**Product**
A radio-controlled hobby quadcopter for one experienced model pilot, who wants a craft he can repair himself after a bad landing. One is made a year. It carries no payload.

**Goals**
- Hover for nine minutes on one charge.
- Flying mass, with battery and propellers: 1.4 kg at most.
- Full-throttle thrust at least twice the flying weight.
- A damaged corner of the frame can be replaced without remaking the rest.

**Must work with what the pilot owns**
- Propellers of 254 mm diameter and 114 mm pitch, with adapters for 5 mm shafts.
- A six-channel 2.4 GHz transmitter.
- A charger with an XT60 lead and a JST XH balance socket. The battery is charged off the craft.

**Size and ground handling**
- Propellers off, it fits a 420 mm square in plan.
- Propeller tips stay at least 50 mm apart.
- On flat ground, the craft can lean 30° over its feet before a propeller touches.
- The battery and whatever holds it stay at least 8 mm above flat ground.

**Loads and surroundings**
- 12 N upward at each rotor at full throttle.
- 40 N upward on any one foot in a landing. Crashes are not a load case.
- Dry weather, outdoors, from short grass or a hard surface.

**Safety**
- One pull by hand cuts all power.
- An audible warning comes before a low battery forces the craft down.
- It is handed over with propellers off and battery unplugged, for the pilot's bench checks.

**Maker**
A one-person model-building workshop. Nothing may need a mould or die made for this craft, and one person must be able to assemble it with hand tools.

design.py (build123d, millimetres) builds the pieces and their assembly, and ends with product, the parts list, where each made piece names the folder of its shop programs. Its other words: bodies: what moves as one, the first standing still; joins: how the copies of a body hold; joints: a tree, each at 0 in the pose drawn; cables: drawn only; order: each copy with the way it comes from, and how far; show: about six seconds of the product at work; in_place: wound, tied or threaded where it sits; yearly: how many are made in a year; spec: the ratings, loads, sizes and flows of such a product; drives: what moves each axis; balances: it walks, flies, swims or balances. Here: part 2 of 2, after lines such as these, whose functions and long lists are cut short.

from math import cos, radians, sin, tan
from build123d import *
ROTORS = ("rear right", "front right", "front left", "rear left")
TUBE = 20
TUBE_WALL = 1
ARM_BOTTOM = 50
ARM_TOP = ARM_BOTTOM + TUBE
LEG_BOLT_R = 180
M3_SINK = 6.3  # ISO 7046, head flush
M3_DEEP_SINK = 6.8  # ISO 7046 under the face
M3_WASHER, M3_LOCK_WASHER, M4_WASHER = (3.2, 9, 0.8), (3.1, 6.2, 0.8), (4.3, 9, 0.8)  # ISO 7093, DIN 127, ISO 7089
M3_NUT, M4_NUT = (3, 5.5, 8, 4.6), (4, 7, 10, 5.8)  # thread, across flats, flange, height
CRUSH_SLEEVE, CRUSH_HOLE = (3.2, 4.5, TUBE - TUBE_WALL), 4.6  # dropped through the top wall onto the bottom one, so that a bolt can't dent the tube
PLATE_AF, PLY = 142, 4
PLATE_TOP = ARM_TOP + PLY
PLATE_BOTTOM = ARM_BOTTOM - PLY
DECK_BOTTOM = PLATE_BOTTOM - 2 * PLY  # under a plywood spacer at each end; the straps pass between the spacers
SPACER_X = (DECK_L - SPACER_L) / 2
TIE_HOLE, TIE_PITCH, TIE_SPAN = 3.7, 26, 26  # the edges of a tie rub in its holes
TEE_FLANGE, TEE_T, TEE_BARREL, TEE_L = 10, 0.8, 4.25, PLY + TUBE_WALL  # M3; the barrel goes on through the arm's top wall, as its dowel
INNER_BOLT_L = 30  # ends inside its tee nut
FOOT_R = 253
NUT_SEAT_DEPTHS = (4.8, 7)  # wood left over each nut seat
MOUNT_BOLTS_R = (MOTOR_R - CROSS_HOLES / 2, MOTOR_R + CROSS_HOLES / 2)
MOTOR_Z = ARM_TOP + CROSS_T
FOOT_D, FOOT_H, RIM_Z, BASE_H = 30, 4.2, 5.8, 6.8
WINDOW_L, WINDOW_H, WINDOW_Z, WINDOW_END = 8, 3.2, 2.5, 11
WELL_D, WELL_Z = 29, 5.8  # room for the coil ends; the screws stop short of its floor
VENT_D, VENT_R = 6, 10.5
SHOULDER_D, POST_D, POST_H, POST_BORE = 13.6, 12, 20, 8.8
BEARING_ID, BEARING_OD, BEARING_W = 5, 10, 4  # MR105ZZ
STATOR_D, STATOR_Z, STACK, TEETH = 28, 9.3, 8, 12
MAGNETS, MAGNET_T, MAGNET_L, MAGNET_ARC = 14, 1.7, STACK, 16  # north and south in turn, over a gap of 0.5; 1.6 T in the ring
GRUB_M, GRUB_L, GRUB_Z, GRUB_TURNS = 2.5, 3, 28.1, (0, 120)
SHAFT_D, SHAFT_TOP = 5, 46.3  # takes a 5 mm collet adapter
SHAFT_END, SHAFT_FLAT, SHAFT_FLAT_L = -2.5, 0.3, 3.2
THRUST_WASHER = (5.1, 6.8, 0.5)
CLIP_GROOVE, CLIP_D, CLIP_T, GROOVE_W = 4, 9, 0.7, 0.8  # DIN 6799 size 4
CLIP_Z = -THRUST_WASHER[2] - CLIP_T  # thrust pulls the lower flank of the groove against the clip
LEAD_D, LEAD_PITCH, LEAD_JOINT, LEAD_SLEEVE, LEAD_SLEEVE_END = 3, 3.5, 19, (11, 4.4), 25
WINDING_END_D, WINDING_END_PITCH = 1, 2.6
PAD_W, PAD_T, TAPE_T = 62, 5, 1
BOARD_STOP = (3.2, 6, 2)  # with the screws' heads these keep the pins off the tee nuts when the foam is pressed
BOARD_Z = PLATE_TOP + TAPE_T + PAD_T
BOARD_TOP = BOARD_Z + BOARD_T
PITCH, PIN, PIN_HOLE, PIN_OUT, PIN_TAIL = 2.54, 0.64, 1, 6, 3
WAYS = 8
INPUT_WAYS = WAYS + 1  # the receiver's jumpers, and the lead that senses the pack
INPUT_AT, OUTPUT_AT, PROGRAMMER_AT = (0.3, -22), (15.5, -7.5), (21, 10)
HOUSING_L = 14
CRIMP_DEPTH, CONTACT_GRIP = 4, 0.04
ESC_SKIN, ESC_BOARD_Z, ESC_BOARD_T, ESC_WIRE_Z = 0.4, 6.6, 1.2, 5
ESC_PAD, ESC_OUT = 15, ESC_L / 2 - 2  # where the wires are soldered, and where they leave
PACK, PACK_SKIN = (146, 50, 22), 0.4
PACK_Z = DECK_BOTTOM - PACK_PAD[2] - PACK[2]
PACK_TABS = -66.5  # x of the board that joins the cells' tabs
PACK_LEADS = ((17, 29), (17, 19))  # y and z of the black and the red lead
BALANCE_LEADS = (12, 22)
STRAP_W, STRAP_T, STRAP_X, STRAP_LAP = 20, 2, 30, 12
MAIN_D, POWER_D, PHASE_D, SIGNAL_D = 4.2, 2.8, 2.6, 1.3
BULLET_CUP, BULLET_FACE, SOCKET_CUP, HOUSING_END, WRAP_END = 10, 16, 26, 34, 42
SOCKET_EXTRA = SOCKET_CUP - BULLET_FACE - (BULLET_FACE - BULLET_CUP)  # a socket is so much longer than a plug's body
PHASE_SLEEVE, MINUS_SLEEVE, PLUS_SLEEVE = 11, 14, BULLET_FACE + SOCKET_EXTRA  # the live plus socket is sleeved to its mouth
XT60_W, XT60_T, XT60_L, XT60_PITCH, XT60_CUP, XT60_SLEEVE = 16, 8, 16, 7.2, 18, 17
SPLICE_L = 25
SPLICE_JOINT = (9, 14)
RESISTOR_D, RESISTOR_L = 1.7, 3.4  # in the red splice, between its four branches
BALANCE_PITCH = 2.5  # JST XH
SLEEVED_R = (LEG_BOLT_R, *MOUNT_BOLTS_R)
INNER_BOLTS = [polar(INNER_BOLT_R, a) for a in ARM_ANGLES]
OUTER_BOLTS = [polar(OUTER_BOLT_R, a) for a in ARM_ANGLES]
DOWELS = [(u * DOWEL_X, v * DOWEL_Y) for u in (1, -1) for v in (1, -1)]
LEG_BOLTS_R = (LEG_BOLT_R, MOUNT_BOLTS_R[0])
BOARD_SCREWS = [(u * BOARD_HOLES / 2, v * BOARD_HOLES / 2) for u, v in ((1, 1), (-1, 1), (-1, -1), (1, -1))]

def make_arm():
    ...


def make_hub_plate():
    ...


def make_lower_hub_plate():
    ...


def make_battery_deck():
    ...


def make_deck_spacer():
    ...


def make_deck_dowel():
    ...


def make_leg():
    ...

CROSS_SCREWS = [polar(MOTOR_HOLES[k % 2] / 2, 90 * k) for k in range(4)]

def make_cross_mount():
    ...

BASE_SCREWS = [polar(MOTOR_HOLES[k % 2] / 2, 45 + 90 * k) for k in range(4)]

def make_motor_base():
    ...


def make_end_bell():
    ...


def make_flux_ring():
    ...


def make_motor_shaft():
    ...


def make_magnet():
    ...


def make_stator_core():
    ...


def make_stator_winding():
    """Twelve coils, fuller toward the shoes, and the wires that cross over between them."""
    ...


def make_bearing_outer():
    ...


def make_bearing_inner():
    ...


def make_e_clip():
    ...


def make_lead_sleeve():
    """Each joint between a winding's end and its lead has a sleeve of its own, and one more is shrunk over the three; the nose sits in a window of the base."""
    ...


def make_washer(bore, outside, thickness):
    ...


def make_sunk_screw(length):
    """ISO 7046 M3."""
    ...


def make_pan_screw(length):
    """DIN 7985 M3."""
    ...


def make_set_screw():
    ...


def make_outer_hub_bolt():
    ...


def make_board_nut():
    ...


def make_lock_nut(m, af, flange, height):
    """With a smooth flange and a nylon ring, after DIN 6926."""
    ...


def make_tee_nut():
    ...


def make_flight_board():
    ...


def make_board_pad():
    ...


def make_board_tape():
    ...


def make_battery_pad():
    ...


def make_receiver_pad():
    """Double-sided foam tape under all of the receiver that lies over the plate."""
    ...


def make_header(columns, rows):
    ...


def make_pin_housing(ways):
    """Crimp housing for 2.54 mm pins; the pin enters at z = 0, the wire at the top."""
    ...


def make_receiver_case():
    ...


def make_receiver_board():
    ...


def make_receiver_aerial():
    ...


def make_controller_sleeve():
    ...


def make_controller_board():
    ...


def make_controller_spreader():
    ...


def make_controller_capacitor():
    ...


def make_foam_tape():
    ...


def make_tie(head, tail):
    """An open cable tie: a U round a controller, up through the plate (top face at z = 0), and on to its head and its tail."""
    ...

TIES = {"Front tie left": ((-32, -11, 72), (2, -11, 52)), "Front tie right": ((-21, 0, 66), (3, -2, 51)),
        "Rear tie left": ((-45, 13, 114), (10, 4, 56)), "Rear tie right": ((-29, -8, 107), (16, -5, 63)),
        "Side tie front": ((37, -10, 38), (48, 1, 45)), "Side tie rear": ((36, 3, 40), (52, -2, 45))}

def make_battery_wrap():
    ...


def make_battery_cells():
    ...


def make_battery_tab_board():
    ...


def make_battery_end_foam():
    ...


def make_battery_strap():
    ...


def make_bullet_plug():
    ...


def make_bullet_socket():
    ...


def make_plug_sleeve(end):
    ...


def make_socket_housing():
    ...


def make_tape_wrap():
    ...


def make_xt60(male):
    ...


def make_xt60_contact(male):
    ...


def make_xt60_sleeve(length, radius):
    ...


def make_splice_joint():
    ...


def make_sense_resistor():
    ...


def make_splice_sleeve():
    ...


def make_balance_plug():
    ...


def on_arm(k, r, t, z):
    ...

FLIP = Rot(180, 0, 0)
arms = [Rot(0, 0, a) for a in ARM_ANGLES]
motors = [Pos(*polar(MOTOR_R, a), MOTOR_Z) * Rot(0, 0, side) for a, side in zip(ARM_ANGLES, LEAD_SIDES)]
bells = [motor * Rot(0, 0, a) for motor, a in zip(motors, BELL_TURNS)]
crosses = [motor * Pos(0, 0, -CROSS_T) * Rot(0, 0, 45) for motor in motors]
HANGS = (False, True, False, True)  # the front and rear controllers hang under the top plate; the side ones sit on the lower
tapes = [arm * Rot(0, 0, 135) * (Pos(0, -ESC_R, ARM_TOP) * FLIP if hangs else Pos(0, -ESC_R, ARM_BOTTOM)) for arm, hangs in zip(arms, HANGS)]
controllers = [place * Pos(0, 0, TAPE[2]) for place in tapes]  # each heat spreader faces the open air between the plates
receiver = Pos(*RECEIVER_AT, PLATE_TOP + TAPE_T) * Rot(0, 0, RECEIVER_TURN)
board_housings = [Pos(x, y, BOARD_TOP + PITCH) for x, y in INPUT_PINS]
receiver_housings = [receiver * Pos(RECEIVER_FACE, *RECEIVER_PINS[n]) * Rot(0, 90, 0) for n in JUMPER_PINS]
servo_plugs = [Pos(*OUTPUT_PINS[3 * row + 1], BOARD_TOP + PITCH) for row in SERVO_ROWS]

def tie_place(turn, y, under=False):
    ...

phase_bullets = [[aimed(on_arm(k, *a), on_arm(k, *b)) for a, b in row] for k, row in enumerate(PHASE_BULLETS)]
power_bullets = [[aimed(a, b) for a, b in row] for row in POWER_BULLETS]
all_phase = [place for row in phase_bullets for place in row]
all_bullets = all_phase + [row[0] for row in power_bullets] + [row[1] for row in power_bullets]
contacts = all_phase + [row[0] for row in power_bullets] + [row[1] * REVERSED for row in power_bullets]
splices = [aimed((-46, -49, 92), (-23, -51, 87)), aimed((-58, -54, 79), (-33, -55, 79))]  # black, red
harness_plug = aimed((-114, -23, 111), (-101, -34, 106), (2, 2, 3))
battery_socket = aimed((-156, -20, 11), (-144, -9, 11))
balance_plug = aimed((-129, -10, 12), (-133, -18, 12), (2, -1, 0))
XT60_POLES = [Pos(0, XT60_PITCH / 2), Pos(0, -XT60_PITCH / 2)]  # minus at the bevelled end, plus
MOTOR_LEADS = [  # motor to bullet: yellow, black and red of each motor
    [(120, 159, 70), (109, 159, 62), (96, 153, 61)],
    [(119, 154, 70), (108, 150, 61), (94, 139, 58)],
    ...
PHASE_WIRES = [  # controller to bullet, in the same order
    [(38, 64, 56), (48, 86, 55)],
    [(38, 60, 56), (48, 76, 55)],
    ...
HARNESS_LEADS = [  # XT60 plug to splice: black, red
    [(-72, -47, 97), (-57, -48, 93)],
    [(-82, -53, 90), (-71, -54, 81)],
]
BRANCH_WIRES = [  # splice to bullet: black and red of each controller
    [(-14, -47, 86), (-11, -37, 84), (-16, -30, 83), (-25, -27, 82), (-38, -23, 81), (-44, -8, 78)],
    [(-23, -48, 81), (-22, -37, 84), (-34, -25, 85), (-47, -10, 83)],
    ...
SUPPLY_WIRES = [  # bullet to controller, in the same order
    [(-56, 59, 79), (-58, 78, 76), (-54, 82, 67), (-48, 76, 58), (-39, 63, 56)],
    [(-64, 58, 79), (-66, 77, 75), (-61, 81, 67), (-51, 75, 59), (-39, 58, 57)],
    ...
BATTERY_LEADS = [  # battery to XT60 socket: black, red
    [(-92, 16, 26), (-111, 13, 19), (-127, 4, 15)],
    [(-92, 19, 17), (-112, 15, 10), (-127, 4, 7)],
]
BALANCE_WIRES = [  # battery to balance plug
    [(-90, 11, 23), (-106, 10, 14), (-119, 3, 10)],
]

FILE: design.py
JUMPER_WIRES = [  # flight board to receiver
    [(-14, -25, 119), (-26, -26, 134), (-41, -16, 138), (-57, 8, 126), (-54, 34, 115), (-42, 54, 119), (-29, 61, 130), (-10, 64, 142), (8, 54, 147), (22, 48, 137), (27, 49, 117), (23, 51, 96)],
    [(-5, -25, 121), (4, -11, 138), (17, 7, 146), (30, 12, 148), (45, 11, 142), (60, 7, 123), (70, 11, 103), (65, 28, 90), (46, 43, 89), (25, 51, 91)],
    [(-7, -21, 118), (-17, -18, 138), (-32, -16, 143), (-42, -17, 128), (-37, -18, 109), (-22, -12, 103), (-5, 10, 104), (17, 28, 104), (27, 42, 96)],
    [(-3, -19, 118), (-12, -17, 131), (-28, -11, 134), (-46, 6, 122), (-50, 30, 113), (-40, 50, 121), (-28, 59, 135), (-9, 62, 147), (8, 55, 151), (19, 51, 140), (22, 52, 118), (21, 54, 98)],
    [(0, -20, 121), (-8, -13, 133), (-25, -6, 138), (-40, 0, 132), (-53, 9, 113), (-58, 22, 100), (-54, 40, 102), (-39, 54, 119), (-22, 60, 132), (-4, 58, 131), (12, 56, 117), (20, 56, 99)],
    [(4, -19, 120), (12, -7, 133), (29, 4, 135), (45, 17, 122), (51, 27, 102), (44, 43, 87), (25, 53, 88)],
    [(8, -24, 108), (20, -30, 109), (42, -42, 97), (60, -43, 89), (65, -29, 96), (57, -2, 110), (42, 30, 109), (27, 51, 95)],
    [(9, -16, 122), (17, -1, 134), (32, 18, 132), (44, 31, 116), (41, 47, 99), (26, 57, 92)],
]
SENSE_LEAD = [(-22, -54, 81), (-10, -53, 84), (1, -46, 91), (8, -36, 104), (10.5, -27, 108)]  # red splice to flight board
SERVO_LEADS = [  # flight board to each controller
    [(10, -11, 114), (0, -9, 134), (-4, 4, 142), (-6, 20, 136), (-22, 24, 134), (-40, 24, 122), (-54, 24, 100), (-63, 32, 86), (-70, 52, 82), (-69, 78, 75), (-57, 87, 60), (-42, 73, 55)],
    [(19, -11, 107), (30, -23, 105), (30, -42, 87), (19, -54, 78), (1, -43, 76), (-20, -41, 78), (-42, -24, 88), (-60, -24, 88), (-74, -43, 79), (-75, -44, 66), (-65, -37, 61)],
    [(17, -24, 113), (26, -38, 128), (40, -48, 130), (49, -54, 117), (52, -66, 102), (47, -80, 88), (46, -90, 67), (42, -94, 45), (34, -86, 43), (35, -72, 50), (34, -62, 55)],
    [(20, -18, 110), (29, -28, 119), (43, -38, 116), (57, -56, 104), (72, -67, 90), (88, -62, 83), (90, -52, 89), (76, -43, 96), (68, -20, 90), (74, 12, 82), (80, 34, 72), (72, 42, 63)],
]
YELLOW, BLACK, RED, ORANGE, BLUE, WHITE = "#e2b21e rubber", "black rubber", "#d3302a rubber", "#d8432f rubber", "#1c2f86 rubber", "white rubber"


def inside(place, xs, y=0, z=0):
    """Where a wire lies straight in a plug or sleeve: points along the place's x, with their direction."""
    way = ((place * Pos(1 if xs[-1] > xs[0] else -1, 0, 0)).position - place.position).normalized()
    return [((place * Pos(x, y, z)).position, way) for x in xs]


def laid(start, route, end):
    """A smooth way from start through the points of route to end."""
    points = [start[-1][0], *map(Vector, route), end[0][0]]
    ways = [((b - a).normalized() * (c - b).length + (c - b).normalized() * (b - a).length).normalized() for a, b, c in zip(points, points[1:], points[2:])]
    return [*start, *zip(points[1:], ways), *end]


def wire(d, finish, stations):
    return {"d": d, "finish": finish, "through": [["frame", list(point), list(way)] for point, way in stations]}


def ribbon(finishes, stations, first, last, pitches):
    """Wires side by side, which lie along first and last at the two ends; pitches: at the start, on the way and at the end."""
    across = [Vector(first)]
    for _, way in stations[1:]:
        across.append((across[-1] - way * across[-1].dot(way)).normalized())
    last = Vector(last) * (1 if Vector(last).dot(across[-1]) > 0 else -1)
    twist = (across[-1].cross(last).dot(stations[-1][1]) > 0) * 2 - 1
    twist *= across[-1].get_angle(last) / (len(stations) - 3)
    sides = [side.rotate(Axis((0, 0, 0), way), twist * min(max(n - 1, 0), len(stations) - 3)) for n, (side, (_, way)) in enumerate(zip(across, stations))]
    steps = [pitches[0]] * 2 + [pitches[1]] * (len(stations) - 4) + [pitches[2]] * 2
    return [wire(SIGNAL_D, finish, [(point + side * step * (n - (len(finishes) - 1) / 2), way) for (point, way), side, step in zip(stations, sides, steps)])
            for n, finish in enumerate(finishes)]


def winding_end(motor, side):
    """Enamelled wire from the coil over the lead window, down the vent and out to its joint with the lead."""
    start, down = motor * Pos(VENT_R - 0.7, side * (WINDING_END_D + 0.1), STATOR_Z - 1.3), Vector(0, 0, -1)
    return [(start.position, down), *inside(motor, (FOOT_D / 2 - 1, LEAD_JOINT), side * WINDING_END_PITCH, WINDOW_Z)]


def plug_end(place, outward, x=0):
    """The crimp in a pin housing."""
    heights = (HOUSING_L - CRIMP_DEPTH, HOUSING_L + 1)
    return inside(place * Pos(x, 0, 0) * Rot(0, -90, 0), heights if outward else heights[::-1])


BRANCH_SPOTS = ((1, -1), (-1, 1), (1, 1), (-1, -1))  # where each branch lies in its splice
cables = []
for k in range(4):
    hand = -1 if HANGS[k] else 1
    for n, finish in enumerate((YELLOW, BLACK, RED)):
        y, bullet = (n - 1) * LEAD_PITCH, phase_bullets[k][n]
        cables += [wire(WINDING_END_D, "copper", winding_end(motors[k], n - 1)),
                   wire(LEAD_D, finish, laid(inside(motors[k], (LEAD_JOINT, LEAD_SLEEVE_END), y, WINDOW_Z), MOTOR_LEADS[3 * k + n], inside(bullet, (0, BULLET_CUP)))),
                   wire(PHASE_D, ORANGE, laid(inside(controllers[k], (-ESC_PAD, -ESC_OUT), hand * y, ESC_WIRE_Z), PHASE_WIRES[3 * k + n], inside(bullet, (WRAP_END, SOCKET_CUP))))]
    for n, finish in enumerate((BLACK, RED)):
        bullet, spot = power_bullets[k][n], [v * (POWER_D / 2 + 0.2) for v in BRANCH_SPOTS[k]]
        shift = n * SOCKET_EXTRA
        cables += [wire(POWER_D, finish, laid(inside(splices[n], (SPLICE_JOINT[1], SPLICE_L), *spot), BRANCH_WIRES[2 * k + n], inside(bullet, (-shift, BULLET_CUP - shift)))),
                   wire(POWER_D, finish, laid(inside(bullet, (SOCKET_CUP - shift, HOUSING_END)), SUPPLY_WIRES[2 * k + n], inside(controllers[k], (ESC_OUT, ESC_PAD), hand * n * LEAD_PITCH, ESC_WIRE_Z)))]
    way = laid(plug_end(servo_plugs[k], True), SERVO_LEADS[k], inside(controllers[k], (ESC_OUT, ESC_PAD), hand * -4.5, ESC_WIRE_Z))
    cables += ribbon((WHITE, RED, BLACK), way, (1, 0, 0), (controllers[k] * Pos(0, 1, 0)).position - controllers[k].position, (PITCH, SIGNAL_D, SIGNAL_D))
for n, finish in enumerate((BLACK, RED)):
    cables += [wire(MAIN_D, finish, laid(inside(harness_plug * XT60_POLES[n], (XT60_CUP, XT60_L + XT60_SLEEVE)), HARNESS_LEADS[n], inside(splices[n], (0, SPLICE_JOINT[0])))),
               wire(MAIN_D, finish, laid(inside(Pos(), (PACK_TABS, PACK_TABS - 8), *PACK_LEADS[n]), BATTERY_LEADS[n], inside(battery_socket * XT60_POLES[n], (XT60_L + 6, XT60_CUP))))]
way = laid(inside(Pos(), (PACK_TABS, PACK_TABS - 8), *BALANCE_LEADS), BALANCE_WIRES[0], inside(balance_plug, (-1, 3)))
cables += ribbon((RED, YELLOW, BLUE, BLACK), way, (0, 0, 1), (2, -1, 0), (SIGNAL_D, SIGNAL_D, BALANCE_PITCH))
for n, finish in enumerate((YELLOW, BLUE, BLACK, WHITE, YELLOW, BLUE, BLACK, BLUE)):
    cables.append(wire(SIGNAL_D + 0.2, finish, laid(plug_end(board_housings[n], True), JUMPER_WIRES[n], plug_end(receiver_housings[n], False))))
cables.append(wire(SIGNAL_D, RED, laid(inside(splices[1], (SPLICE_JOINT[1] + RESISTOR_L, SPLICE_L)), SENSE_LEAD, plug_end(board_housings[WAYS], False))))

if __name__ == "__main__":
    arm, spacer, dowel, leg, cross = make_arm(), make_deck_spacer(), make_deck_dowel(), make_leg(), make_cross_mount()
    base, bell, ring, shaft, magnet = make_motor_base(), make_end_bell(), make_flux_ring(), make_motor_shaft(), make_magnet()
    core, winding, outer, inner = make_stator_core(), make_stator_winding(), make_bearing_outer(), make_bearing_inner()
    thrust, clip, grub, lead_sleeve = make_washer(*THRUST_WASHER), make_e_clip(), make_set_screw(), make_lead_sleeve()
    motor_screw, mount_bolt, leg_bolt, board_screw = make_sunk_screw(8), make_sunk_screw(40), make_pan_screw(40), make_pan_screw(25)
    inner_bolt, outer_bolt, tee_nut, board_nut = make_pan_screw(INNER_BOLT_L), make_outer_hub_bolt(), make_tee_nut(), make_board_nut()
    nut3, nut4, crush_sleeve = make_lock_nut(*M3_NUT), make_lock_nut(*M4_NUT), make_washer(*CRUSH_SLEEVE)
    washer3, lock_washer, washer4, board_stop = make_washer(*M3_WASHER), make_washer(*M3_LOCK_WASHER), make_washer(*M4_WASHER), make_washer(*BOARD_STOP)
    esc_sleeve, esc_board, spreader, capacitor, tape = make_controller_sleeve(), make_controller_board(), make_controller_spreader(), make_controller_capacitor(), make_foam_tape()
    ties = {name: make_tie(*ends) for name, ends in TIES.items()}
    housing, servo_plug, strap = make_pin_housing(1), make_pin_housing(3), make_battery_strap()
    plug, socket, socket_housing, wrap = make_bullet_plug(), make_bullet_socket(), make_socket_housing(), make_tape_wrap()
    phase_sleeve, black_sleeve, red_sleeve, splice = make_plug_sleeve(PHASE_SLEEVE), make_plug_sleeve(MINUS_SLEEVE), make_plug_sleeve(PLUS_SLEEVE), make_splice_joint()
    xt_pin, xt_bush, xt_tape, xt_sleeve = make_xt60_contact(True), make_xt60_contact(False), make_xt60_sleeve(XT60_SLEEVE, 3.3), make_xt60_sleeve(6, 2.8)
    nut_seats = [(r, ARM_BOTTOM - left) for r, left in zip(LEG_BOLTS_R, NUT_SEAT_DEPTHS)] + [(MOUNT_BOLTS_R[1], ARM_BOTTOM)]
    bearing_heights = (0, POST_H - BEARING_W)
    assembly = Compound(children=[
        *[place * Pos(0, 0, ARM_BOTTOM + TUBE / 2) * arm for place in arms],  # Arm
        Pos(0, 0, ARM_TOP) * make_hub_plate(),  # Hub plate-1
        Pos(0, 0, PLATE_BOTTOM) * make_lower_hub_plate(),  # Lower hub plate-1
        Pos(0, 0, DECK_BOTTOM) * make_battery_deck(),  # Battery deck-1
        *[Rot(0, 0, turn) * Pos(SPACER_X, 0, DECK_BOTTOM + PLY) * spacer for turn in (0, 180)],  # Deck spacer
        *[Pos(x, y, DECK_BOTTOM) * dowel for x, y in DOWELS],  # Deck dowel
        *[place * leg for place in arms],  # Leg
        *[Pos(x, y, PLATE_TOP + M4_WASHER[2]) * outer_bolt for x, y in OUTER_BOLTS],  # Outer hub bolt
        *[Pos(x, y, PLATE_TOP) * washer4 for x, y in OUTER_BOLTS],  # Washer M4
        *[Pos(x, y, PLATE_BOTTOM) * FLIP * nut4 for x, y in OUTER_BOLTS],  # Lock nut M4
        *[Pos(x, y, PLATE_BOTTOM - M3_WASHER[2] - M3_LOCK_WASHER[2]) * FLIP * inner_bolt for x, y in INNER_BOLTS],  # Inner hub bolt
        *[Pos(x, y, PLATE_BOTTOM - M3_WASHER[2]) * FLIP * lock_washer for x, y in INNER_BOLTS],  # Lock washer M3
        *[Pos(x, y, PLATE_BOTTOM) * FLIP * washer3 for x, y in INNER_BOLTS],  # Washer M3
        *[Pos(x, y, PLATE_TOP) * tee_nut for x, y in INNER_BOLTS],  # Tee nut
        *[place * Pos(r, 0, z) * FLIP * nut3 for place in arms for r, z in nut_seats],  # Lock nut M3
        *[place * Pos(r, 0, ARM_BOTTOM + TUBE_WALL) * crush_sleeve for place in arms for r in SLEEVED_R],  # Crush sleeve
        *[place * Pos(LEG_BOLT_R, 0, ARM_TOP) * leg_bolt for place in arms],  # Leg bolt
        *[place * Pos(r, 0, MOTOR_Z) * mount_bolt for place in arms for r in MOUNT_BOLTS_R],  # Mount bolt
        *[place * cross for place in crosses],  # Cross mount
        *[place * Pos(x, y, (M3_DEEP_SINK - M3_SINK) / 2) * FLIP * motor_screw for place in crosses for x, y in CROSS_SCREWS],  # Motor screw
        *[place * base for place in motors],  # Motor base
        *[place * core for place in motors],  # Stator core
        *[place * winding for place in motors],  # Stator winding
        *[place * lead_sleeve for place in motors],  # Lead sleeve
        *[place * Pos(0, 0, z) * outer for place in motors for z in bearing_heights],  # Bearing outer ring
        *[place * Pos(0, 0, z) * inner for place in motors for z in bearing_heights],  # Bearing inner ring
        *[place * bell for place in bells],  # End bell
        *[place * ring for place in bells],  # Flux ring
        *[place * Rot(0, 0, 360 * n / MAGNETS) * magnet for place in bells for n in range(MAGNETS)],  # Magnet
        *[place * shaft for place in bells],  # Motor shaft
        *[place * Rot(0, 0, a) * Pos(SHAFT_D / 2 + GRUB_L - (0 if a else SHAFT_FLAT), 0, GRUB_Z) * Rot(0, 90, 0) * grub for place in bells for a in GRUB_TURNS],  # Set screw
        *[place * Pos(0, 0, CLIP_Z + CLIP_T) * thrust for place in bells],  # Thrust washer
        *[place * Pos(0, 0, CLIP_Z) * clip for place in bells],  # E-clip
        *[place * esc_sleeve for place in controllers],  # Controller sleeve
        *[place * esc_board for place in controllers],  # Controller board
        *[place * spreader for place in controllers],  # Controller heat spreader
        *[place * capacitor for place in controllers],  # Controller capacitor
        *[place * tape for place in tapes],  # Foam tape
        tie_place(180, TIE_PITCH / 2) * ties["Front tie left"],  # Front tie left-1
        tie_place(180, -TIE_PITCH / 2) * ties["Front tie right"],  # Front tie right-1
        tie_place(0, -TIE_PITCH / 2) * ties["Rear tie left"],  # Rear tie left-1
        tie_place(0, TIE_PITCH / 2) * ties["Rear tie right"],  # Rear tie right-1
        *[tie_place(turn, -TIE_PITCH / 2, True) * ties["Side tie front"] for turn in (90, 270)],  # Side tie front
        *[tie_place(turn, TIE_PITCH / 2, True) * ties["Side tie rear"] for turn in (90, 270)],  # Side tie rear
        Pos(0, 0, PLATE_TOP) * make_board_tape(),  # Board tape-1
        Pos(0, 0, PLATE_TOP + TAPE_T) * make_board_pad(),  # Board pad-1
        Pos(0, 0, BOARD_Z) * make_flight_board(),  # Flight board-1
        *[Pos(x, y, BOARD_Z) * FLIP * board_stop for x, y in BOARD_SCREWS],  # Board stop
        *[Pos(x, y, BOARD_Z - BOARD_STOP[2]) * FLIP * board_screw for x, y in BOARD_SCREWS],  # Board screw
        *[Pos(x, y, BOARD_TOP) * board_nut for x, y in BOARD_SCREWS],  # Board nut
        Pos(*INPUT_AT, BOARD_TOP) * make_header(INPUT_WAYS, 1),  # Input header-1
        Pos(*OUTPUT_AT, BOARD_TOP) * make_header(3, WAYS),  # Output header-1
        receiver * Pos(0, 0, -TAPE_T) * make_receiver_pad(),  # Receiver pad-1
        receiver * make_receiver_case(),  # Receiver case-1
        receiver * make_receiver_board(),  # Receiver board-1
        receiver * make_receiver_aerial(),  # Receiver aerial-1
        *[place * housing for place in board_housings + receiver_housings],  # Jumper plug
        *[place * servo_plug for place in servo_plugs],  # Servo plug
        Pos() * make_battery_wrap(),  # Battery wrap-1
        Pos() * make_battery_cells(),  # Battery cells-1
        Pos(0, 0, PACK_Z + PACK[2]) * make_battery_pad(),  # Battery pad-1
        Pos() * make_battery_tab_board(),  # Battery tab board-1
        Pos() * make_battery_end_foam(),  # Battery end foam-1
        *[Pos(x, 0, 0) * strap for x in (-STRAP_X, STRAP_X)],  # Battery strap
        *[place * plug for place in contacts],  # Bullet plug
        *[place * socket for place in contacts],  # Bullet socket
        *[place * socket_housing for place in all_bullets],  # Socket housing
        *[place * phase_sleeve for place in all_phase],  # Phase plug sleeve
        *[row[0] * black_sleeve for row in power_bullets],  # Black plug sleeve
        *[row[1] * Pos(-SOCKET_EXTRA, 0, 0) * red_sleeve for row in power_bullets],  # Red plug sleeve
        *[place * wrap for place in all_phase],  # Tape wrap
        *[place * splice for place in splices],  # Splice joint
        splices[0] * make_splice_sleeve(),  # Black splice sleeve-1
        splices[1] * make_splice_sleeve(),  # Red splice sleeve-1
        splices[1] * make_sense_resistor(),  # Sense resistor-1
        harness_plug * make_xt60(True),  # XT60 plug-1
        *[harness_plug * pole * xt_pin for pole in XT60_POLES],  # XT60 pin
        *[harness_plug * pole * xt_tape for pole in XT60_POLES],  # XT60 pin wrap
        battery_socket * make_xt60(False),  # XT60 socket-1
        *[battery_socket * pole * xt_bush for pole in XT60_POLES],  # XT60 bush
        *[battery_socket * pole * xt_sleeve for pole in XT60_POLES],  # XT60 bush sleeve
        balance_plug * make_balance_plug(),  # Balance plug-1
    ])


def copies(name, first, count=1):
    return [f"{name}-{n}" for n in range(first, first + count)]


def of_motor(k, name, each=1):
    return copies(name, k * each + 1, each)


def put(names, way=(0, 0, 1), travel=30, **more):
    return {"put": [names] if isinstance(names, str) else names, "from": list(way), "travel": travel, **more}


def way_of(place, way):
    return list((place * Pos(*way)).position - place.position)


def thread(male, d, pitch, start, end):
    return {"male": male, "d": d, "pitch": pitch, "from": list(start), "to": list(end)}


def unit(name, material, finish, grams, **more):
    return {"bought": name, "material": material, "finish": finish, "grams": grams, **more}


BELOW = (0, 0, -1)
PEAK_TORQUE, THRUST, LANDING = 0.18, 12, 40  # N m and N at full throttle; N on one foot
MOTOR = "brushless outrunner motor D3530/14, 1100 KV, shaft 5, 2 to 4 cells, 22 A"
OUTER_BOLT = "hexagon bolt M4 x 40 with captive washer, ISO 10644"
INNER_BOLT = "pan head cross-recess screw M3 x 30 with captive lock washer and large washer"
CONTROLLER = "brushless speed controller 30 A, 2 to 4 cells, with 5 V 2 A output and low-voltage cut-off"
BATTERY = "lithium polymer battery 3S 11.1 V 4000 mAh 25C"
BULLET = "bullet connector pair 3.5 mm, 40 A, sleeved"
SPLICE = "soldered cable splice, one 12 AWG to four 16 AWG, sleeved"
RADIO = "radio receiver 2.4 GHz, 6 channels, 5 V"
XT60_PLUG, XT60_SOCKET = "XT60 plug connector, 60 A", "XT60 socket connector, 60 A"


def controller_parts(k):
    return [f"Controller {name}-{k + 1}" for name in ("sleeve", "board", "heat spreader", "capacitor")]


def bullet_parts(n):
    sleeve = [*copies("Phase plug sleeve", 1, 12), *copies("Black plug sleeve", 1, 4), *copies("Red plug sleeve", 1, 4)][n - 1]
    return [f"Bullet plug-{n}", f"Bullet socket-{n}", f"Socket housing-{n}", sleeve] + [f"Tape wrap-{n}"] * (n <= 12)


MOTOR_FIXED = (("Motor base", 1), ("Stator core", 1), ("Stator winding", 1), ("Lead sleeve", 1), ("Bearing outer ring", 2))
MOTOR_TURNING = (("End bell", 1), ("Flux ring", 1), ("Magnet", MAGNETS), ("Motor shaft", 1), ("Set screw", 2), ("Bearing inner ring", 2), ("Thrust washer", 1), ("E-clip", 1))


def motor_parts(k, pieces):
    return [copy for piece, each in pieces for copy in of_motor(k, piece, each)]


def motor_steps(k):
    return {"group": f"motor {k + 1}", "steps": [put(motor_parts(k, MOTOR_FIXED + MOTOR_TURNING)), put(f"Cross mount-{k + 1}", BELOW, 10), put(of_motor(k, "Motor screw", 4), BELOW, 15)]}


def controller_steps(way, ks, tie_names):
    return [*[step for k in ks for step in (put(f"Foam tape-{k + 1}", way, 10), put(controller_parts(k), way, 20))], *[{"put": [name], "in_place": "threaded"} for name in tie_names]]


TOP_PLATE, LOWER_PLATE = "Hub plate-1", "Lower hub plate-1"
TOP_TIES = [f"{end} tie {side}-1" for end in ("Front", "Rear") for side in ("left", "right")]
SIDE_TIES = [f"Side tie {end}-{n}" for n in (1, 2) for end in ("front", "rear")]
TIP_NUTS = range(3, 13, 3)
LEG_NUTS = [n for n in range(1, 13) if n not in TIP_NUTS]

product = {
    "name": "Homemade quadcopter with aluminium arms",
    "yearly": 1,
    "pieces": {
        "Arm": {"folder": "arm", "material": "aluminium 6063-T6", "finish": "aluminium"},
        "Hub plate": {"folder": "hub_plate", "material": "plywood", "finish": "maple"},
        "Lower hub plate": {"folder": "lower_hub_plate", "material": "plywood", "finish": "maple"},
        "Deck spacer": {"folder": "deck_spacer", "material": "plywood", "finish": "maple"},
        "Deck dowel": {"folder": "deck_dowel", "material": "beech", "finish": "beech"},
        "Battery deck": {"folder": "battery_deck", "material": "plywood", "finish": "maple"},
        "Leg": {"folder": "leg", "material": "plywood", "finish": "maple"},
        "Flight board": {"folder": "flight_board", "material": "FR4", "finish": "#14608c plastic"},
        "Board pad": {"folder": "board_pad", "material": "foam", "finish": "white foam"},
        "Board tape": {"folder": "board_tape", "material": "foam", "finish": "white foam"},
        "Receiver pad": {"folder": "receiver_pad", "material": "foam", "finish": "white foam"},
        "Battery pad": {"folder": "battery_pad", "material": "foam", "finish": "black foam"},
        "Outer hub bolt": unit(OUTER_BOLT, "steel", "zinc steel", 4.1, threads=[thread(True, 4, 0.7, (0, 0, -M4_WASHER[2]), (0, 0, -40))]),
        "Washer M4": unit(OUTER_BOLT, "steel", "zinc steel", 0.3),
        "Lock nut M4": unit("flanged nylon-insert nut M4, smooth flange 10", "steel", "zinc steel", 1.3, threads=[thread(False, 4, 0.7, (0, 0, 0), (0, 0, 4))]),
        "Inner hub bolt": unit(INNER_BOLT, "steel", "zinc steel", 1.6, threads=[thread(True, 3, 0.5, (0, 0, -2), (0, 0, -INNER_BOLT_L))]),
        "Lock washer M3": unit(INNER_BOLT, "steel", "zinc steel", 0.1),
        "Washer M3": unit(INNER_BOLT, "steel", "zinc steel", 0.35),
        "Lock nut M3": unit("flanged nylon-insert nut M3, smooth flange 8", "steel", "zinc steel", 0.65, threads=[thread(False, 3, 0.5, (0, 0, 0), (0, 0, 3))]),
        "Tee nut": unit("tee nut M3 x 5, four prongs, steel", "mild steel", "zinc steel", 0.7, threads=[thread(False, 3, 0.5, (0, 0, -TEE_L), (0, 0, TEE_T))]),
        "Leg bolt": unit("pan head cross-recess screw DIN 7985, M3 x 40", "steel", "zinc steel", 2, threads=[thread(True, 3, 0.5, (0, 0, 0), (0, 0, -40))]),
        "Mount bolt": unit("countersunk cross-recess screw ISO 7046, M3 x 40", "steel", "zinc steel", 1.8, threads=[thread(True, 3, 0.5, (0, 0, -1.65), (0, 0, -40))]),
        "Motor screw": unit("countersunk cross-recess screw ISO 7046, M3 x 8", "steel", "zinc steel", 0.45, threads=[thread(True, 3, 0.5, (0, 0, -1.65), (0, 0, -8))]),
        "Board screw": unit("nylon pan head screw M3 x 25", "PA6", "white plastic", 0.25, threads=[thread(True, 3, 0.5, (0, 0, 0), (0, 0, -25))]),
        "Board nut": unit("nylon nut M3", "PA6", "white plastic", 0.05, threads=[thread(False, 3, 0.5, (0, 0, 0), (0, 0, 2.4))]),
        "Crush sleeve": unit("aluminium round spacer M3 x 19, plain, outside 4.5", "aluminium", "aluminium", 0.4),
        "Board stop": unit("round spacer M3 x 2, bore 3.2, outside 6, nylon", "PA6", "white plastic", 0.05),
        "Cross mount": unit("cross mount, 3530 size, M3 at 19 and 25, ears at 42", "aluminium", "aluminium", 4.2),
        "Motor base": unit(MOTOR, "aluminium", "#d9741a anodised aluminium", 10.5, threads=[thread(False, 3, 0.5, (x, y, 0), (x, y, WELL_Z)) for x, y in BASE_SCREWS]),
        "Stator core": unit(MOTOR, "electrical steel", "#4f7a45 paint", 15.5),
        "Stator winding": unit(MOTOR, "copper", "copper", 10.5),
        "Lead sleeve": unit(MOTOR, "polyolefin", "black rubber", 0.3),
        "Bearing outer ring": unit(MOTOR, "steel", "steel", 0.9),
        "Bearing inner ring": unit(MOTOR, "steel", "steel", 0.35),
        "End bell": unit(MOTOR, "aluminium", "#d9741a anodised aluminium", 8.2),
        "Flux ring": unit(MOTOR, "steel", "chrome", 14),
        "Magnet": unit(MOTOR, "neodymium", "nickel", 0.44),
        "Motor shaft": unit(MOTOR, "hardened stainless steel", "stainless steel", 7.5),
        "Set screw": unit(MOTOR, "steel", "blackened steel", 0.1),
        "Thrust washer": unit(MOTOR, "brass", "brass", 0.07),
        "E-clip": unit(MOTOR, "steel", "blackened steel", 0.2),
        "Controller sleeve": unit(CONTROLLER, "PVC", "#e2542b plastic", 2),
        "Controller board": unit(CONTROLLER, "FR4", "dark green plastic", 7),
        "Controller heat spreader": unit(CONTROLLER, "aluminium", "aluminium", 3),
        "Controller capacitor": unit(CONTROLLER, "aluminium", "black plastic", 1),
        "Foam tape": unit("double-sided foam tape 34 x 16 x 1", "foam", "white foam", 0.1),
        **{name: unit("cable tie 3.6 x 200, nylon, 180 N", "PA66", "#eeeadf plastic", 0.96, flexible=True) for name in TIES},
        "Input header": unit("pin strip connector, one row of 9 at 2.54 mm", "PBT and brass", "black plastic", 0.55),
        "Output header": unit("pin strip connector, three rows of 8 at 2.54 mm", "PBT and brass", "black plastic", 1.4),
        "Jumper plug": unit("crimp plug connector, 1 way, 2.54 mm", "PA66 and brass", "black plastic", 0.12),
        "Servo plug": unit("crimp plug connector, 3 ways, 2.54 mm", "PA66 and brass", "black plastic", 0.35),
        "Receiver case": unit(RADIO, "ABS", "black plastic", 4),
        "Receiver board": unit(RADIO, "FR4", "dark green plastic", 6),
        "Receiver aerial": unit(RADIO, "coaxial wire", "grey rubber", 0.2),
        "Battery wrap": unit(BATTERY, "PVC", "#1a2a9c plastic", 9),
        "Battery cells": unit(BATTERY, "lithium polymer pouch", "aluminium", 288),
        "Battery tab board": unit(BATTERY, "FR4", "dark green plastic", 3),
        "Battery end foam": unit(BATTERY, "foam", "white foam", 0.2),
        "Battery strap": unit("hook-and-loop strap 20 x 250", "fabric", "#a3161f fabric", 2.5),
        "Bullet plug": unit(BULLET, "brass", "gold", 0.8),
        "Bullet socket": unit(BULLET, "brass", "gold", 0.7),
        "Socket housing": unit(BULLET, "PA66", "#cf2233 plastic", 0.35),
        "Phase plug sleeve": unit(BULLET, "polyolefin", "black rubber", 0.06),
        "Black plug sleeve": unit(BULLET, "polyolefin", "black rubber", 0.09),
        "Red plug sleeve": unit(BULLET, "polyolefin", "#d8432f rubber", 0.09),
        "Tape wrap": unit(BULLET, "PVC", "#8a4034 plastic", 0.12),
        "Splice joint": unit(SPLICE, "copper", "tin", 1.2),
        "Black splice sleeve": unit(SPLICE, "polyolefin", "black rubber", 0.3),
        "Red splice sleeve": unit(SPLICE, "polyolefin", "#d8343a rubber", 0.3),
        "Sense resistor": unit(SPLICE, "ceramic", "#5b86b5 paint", 0.03),  # 1k, 0.25 W, size 0204; soldered into the red splice only
        "XT60 plug": unit(XT60_PLUG, "PA66", "#e0ae1c plastic", 1.2),
        "XT60 pin": unit(XT60_PLUG, "brass", "gold", 1.1),
        "XT60 pin wrap": unit(XT60_PLUG, "PVC", "#6e2c22 plastic", 0.2),
        "XT60 socket": unit(XT60_SOCKET, "PA66", "#e0ae1c plastic", 1.3),
        "XT60 bush": unit(XT60_SOCKET, "brass", "gold", 1.1),
        "XT60 bush sleeve": unit(XT60_SOCKET, "polyolefin", "black rubber", 0.05),
        "Balance plug": unit("JST XH plug connector, 4 ways", "PA66", "white plastic", 0.4),
    },
    "bodies": {"frame": [TOP_PLATE], **{f"{name} rotor": motor_parts(k, MOTOR_TURNING) for k, name in enumerate(ROTORS)}},

    # Motor screws and inner hub bolts go in with thread locker; the other steel bolts have lock nuts.
    # Each frame bolt is drawn to 250 N: M3 by 0.15 N m and M4 by 0.2 N m, on top of the torque that its lock nut takes to run on.
    # Under the washers and flanges that is 6 MPa at most on birch plywood, which bears 9; the bolts' shanks carry the shear.
    "joins": [
        *[[spacer, other, "glue"] for spacer in copies("Deck spacer", 1, 2) for other in (LOWER_PLATE, "Battery deck-1")],
        *[[name, other, "glue"] for name in copies("Deck dowel", 1, 4) for other in (LOWER_PLATE, "Battery deck-1")],
        *[[f"Foam tape-{k + 1}", other, "glue"] for k in range(4) for other in (f"Controller sleeve-{k + 1}", TOP_PLATE if HANGS[k] else LOWER_PLATE)],
        *[[name, TOP_PLATE, "press"] for name in copies("Tee nut", 1, 4)],  # driven in; their prongs take the torque
        *[[name, TOP_PLATE, "press"] for name in TOP_TIES],
        *[[name, LOWER_PLATE, "press"] for name in SIDE_TIES],
        *[[f"Controller {name}-{n}", f"Controller board-{n}", how] for n in range(1, 5) for name, how in (("capacitor", "solder"), ("heat spreader", "glue"))],
        ["Battery tab board-1", "Battery cells-1", "solder"], ["Battery end foam-1", "Battery tab board-1", "glue"],
        ["Receiver aerial-1", "Receiver board-1", "solder"], ["Sense resistor-1", "Splice joint-2", "solder"],
        # The pads stick by double-sided tape, and peel off
        ["Battery pad-1", "Battery deck-1", "glue"], ["Board tape-1", TOP_PLATE, "glue"], ["Board pad-1", "Board tape-1", "glue"], ["Flight board-1", "Board pad-1", "glue"],
        ["Receiver pad-1", TOP_PLATE, "glue"], ["Receiver case-1", "Receiver pad-1", "glue"],
        ["Input header-1", "Flight board-1", "solder"], ["Output header-1", "Flight board-1", "solder"],
        # These plugs hold by their spring contacts, and pull off by hand
        *[[name, "Input header-1", "press"] for name in copies("Jumper plug", 1, INPUT_WAYS)],
        *[[name, "Receiver board-1", "press"] for name in copies("Jumper plug", INPUT_WAYS + 1, WAYS)],
        *[[name, "Output header-1", "press"] for name in copies("Servo plug", 1, 4)],
        *[[name, other, "tie"] for name in copies("Battery strap", 1, 2) for other in ("Battery deck-1", "Battery wrap-1")],  # closed by hook and loop
    ],
    "joints": [{"name": name, "type": "hinge", "on": "frame", "moves": f"{name} rotor", "at": list(motor.position), "axis": [0, 0, 1]} for name, motor in zip(ROTORS, motors)],
    # 0.0087 N m an ampere, at 15 A and 22 A, less 1 A of idle current; 12,200 rpm unloaded at 11.1 V
    "drives": [{"joint": name, "by": [f"Stator core-{k + 1}", f"Magnet-{k * MAGNETS + 1}"], "rated": 0.12, "peak": PEAK_TORQUE, "speed": 73200, "brake": False} for k, name in enumerate(ROTORS)],
    "balances": True,
    # Supply rails:
    #   11.1 V, 21 A in hover: battery (100 A), 12 AWG, XT60 (pulled out: the only hard stop), two splices, 16 AWG and bullets to each controller.
    #     Full throttle takes 88 A for a few seconds: the XT60's 60 A is its lasting rating, and five seconds at 88 A warm its contacts by 25 K and the 12 AWG by 18 K.
    #   5 V, 2 A: the regulator of controller 1, through its servo lead to the flight board (the other three plus pins are left open), and by two jumpers on to the receiver
    #   3.3 V, 10 mA: the flight board's regulator, for its gyroscope and accelerometer
    # Motor n: three phases of 22 A from controller n (30 A), through three bullets; no brake, encoder or fan. Controller n: pulses from a board output, by servo lead n.
    # Receiver: six channels by six jumpers to the board's inputs. Arming and the cut on loss of signal are left to the board's firmware.
    # Pack voltage: from the red splice, through 1k (13 mA if the lead is shorted) and the sense lead, to the board's ninth input pin and its divider.
    #   The board's buzzer calls the pilot down at 10.5 V, well before the controllers throttle back at 9 V.
    # There is no fuse or cell protection, which would drop the craft in flight; the pack is charged off the craft.
    "cables": cables,
    "order": [
        *[motor_steps(k) for k in range(4)],
        {"group": "lower deck", "steps": [put(LOWER_PLATE), put(copies("Deck dowel", 1, 4), BELOW, 15), put(copies("Deck spacer", 1, 2), BELOW, 15), put("Battery deck-1", BELOW, 10),
                                          *controller_steps((0, 0, 1), (0, 2), SIDE_TIES)]},
        {"group": "board", "steps": [put("Flight board-1"), put("Input header-1", travel=10), put("Output header-1", travel=10),
                                     put(copies("Board stop", 1, 4), BELOW, 10), put(copies("Board screw", 1, 4), BELOW), put(copies("Board nut", 1, 4))]},
        # Each arm goes onto two pilots, its outer bolt and the barrel of its tee nut; the lower deck goes over the four bolts; the lock nuts come last
        put(TOP_PLATE), put(copies("Tee nut", 1, 4), travel=10), *controller_steps(BELOW, (1, 3), TOP_TIES),
        *[put([f"Outer hub bolt-{n}", f"Washer M4-{n}"], travel=45) for n in range(1, 5)],
        put(copies("Arm", 1, 4), BELOW, 40), put("@lower deck", BELOW, 40),
        *[put([f"Inner hub bolt-{n}", f"Lock washer M3-{n}", f"Washer M3-{n}"], BELOW, 45) for n in range(1, 5)], put(copies("Lock nut M4", 1, 4), BELOW, 15),
        put(copies("Crush sleeve", 1, 12), travel=25), *[put(f"@motor {n}") for n in range(1, 5)],
        put(copies("Mount bolt", 1, 8), travel=45), put([f"Lock nut M3-{n}" for n in TIP_NUTS], BELOW, 20),
        put(copies("Leg", 1, 4), BELOW, 25), put(copies("Leg bolt", 1, 4), travel=45), put([f"Lock nut M3-{n}" for n in LEG_NUTS], BELOW, 18),
        put("Board tape-1", travel=8), put("Board pad-1", travel=8), put("@board", travel=8), put("Receiver pad-1", travel=10), put(["Receiver case-1", "Receiver board-1", "Receiver aerial-1"], travel=20),
        *[put(name, travel=10) for name in copies("Jumper plug", 1, INPUT_WAYS) + copies("Servo plug", 1, 4)],
        *[put(name, way_of(receiver, (1, 0, 0)), 10) for name in copies("Jumper plug", INPUT_WAYS + 1, WAYS)],
        put("Battery pad-1", BELOW, 10), put(["Battery wrap-1", "Battery cells-1", "Battery tab board-1", "Battery end foam-1"], BELOW, 10),
        *[{"put": [name], "in_place": "wound"} for name in copies("Battery strap", 1, 2)],
        *[put(bullet_parts(n), way_of(place, (-1, 0, 0)), 3) for n, place in enumerate(all_bullets, 1)],
        put(["Splice joint-2", "Sense resistor-1", "Red splice sleeve-1"], travel=20), put(["Splice joint-1", "Black splice sleeve-1"], travel=20),
        put(["XT60 plug-1", *copies("XT60 pin", 1, 2), *copies("XT60 pin wrap", 1, 2)], travel=20),
        put(["XT60 socket-1", *copies("XT60 bush", 1, 2), *copies("XT60 bush sleeve", 1, 2)], (-1, 0, 0), 20), put("Balance plug-1", travel=20),
    ],
    "show": [
        *[{"move": {name: 360 * spin}, "seconds": 0.6} for name, spin in zip(ROTORS, (-1, 1, -1, 1))],
        {"move": {name: 2160 * spin for name, spin in zip(ROTORS, (-1, 1, -1, 1))}, "seconds": 2, "steady": True},
        {"move": {name: turns * 360 for name, turns in zip(ROTORS, (-12, 9, -12, 9))}, "seconds": 1.8, "steady": True},
    ],
    "spec": {"grams": 1335, "volts": 11.1, "watts": 235, "run_hours": 0.15,
             "loads": [*[{"on": f"Motor shaft-{k + 1}", "newtons": THRUST, "way": [0, 0, 1], "at": list((motor * Pos(0, 0, SHAFT_TOP)).position)} for k, motor in enumerate(motors)],
                       *[{"joint": name, "newton_metres": PEAK_TORQUE} for name in ROTORS],
                       {"on": "Leg-1", "newtons": LANDING, "way": [0, 0, 1], "at": list(on_arm(0, FOOT_R, 0, 0))}]},
}
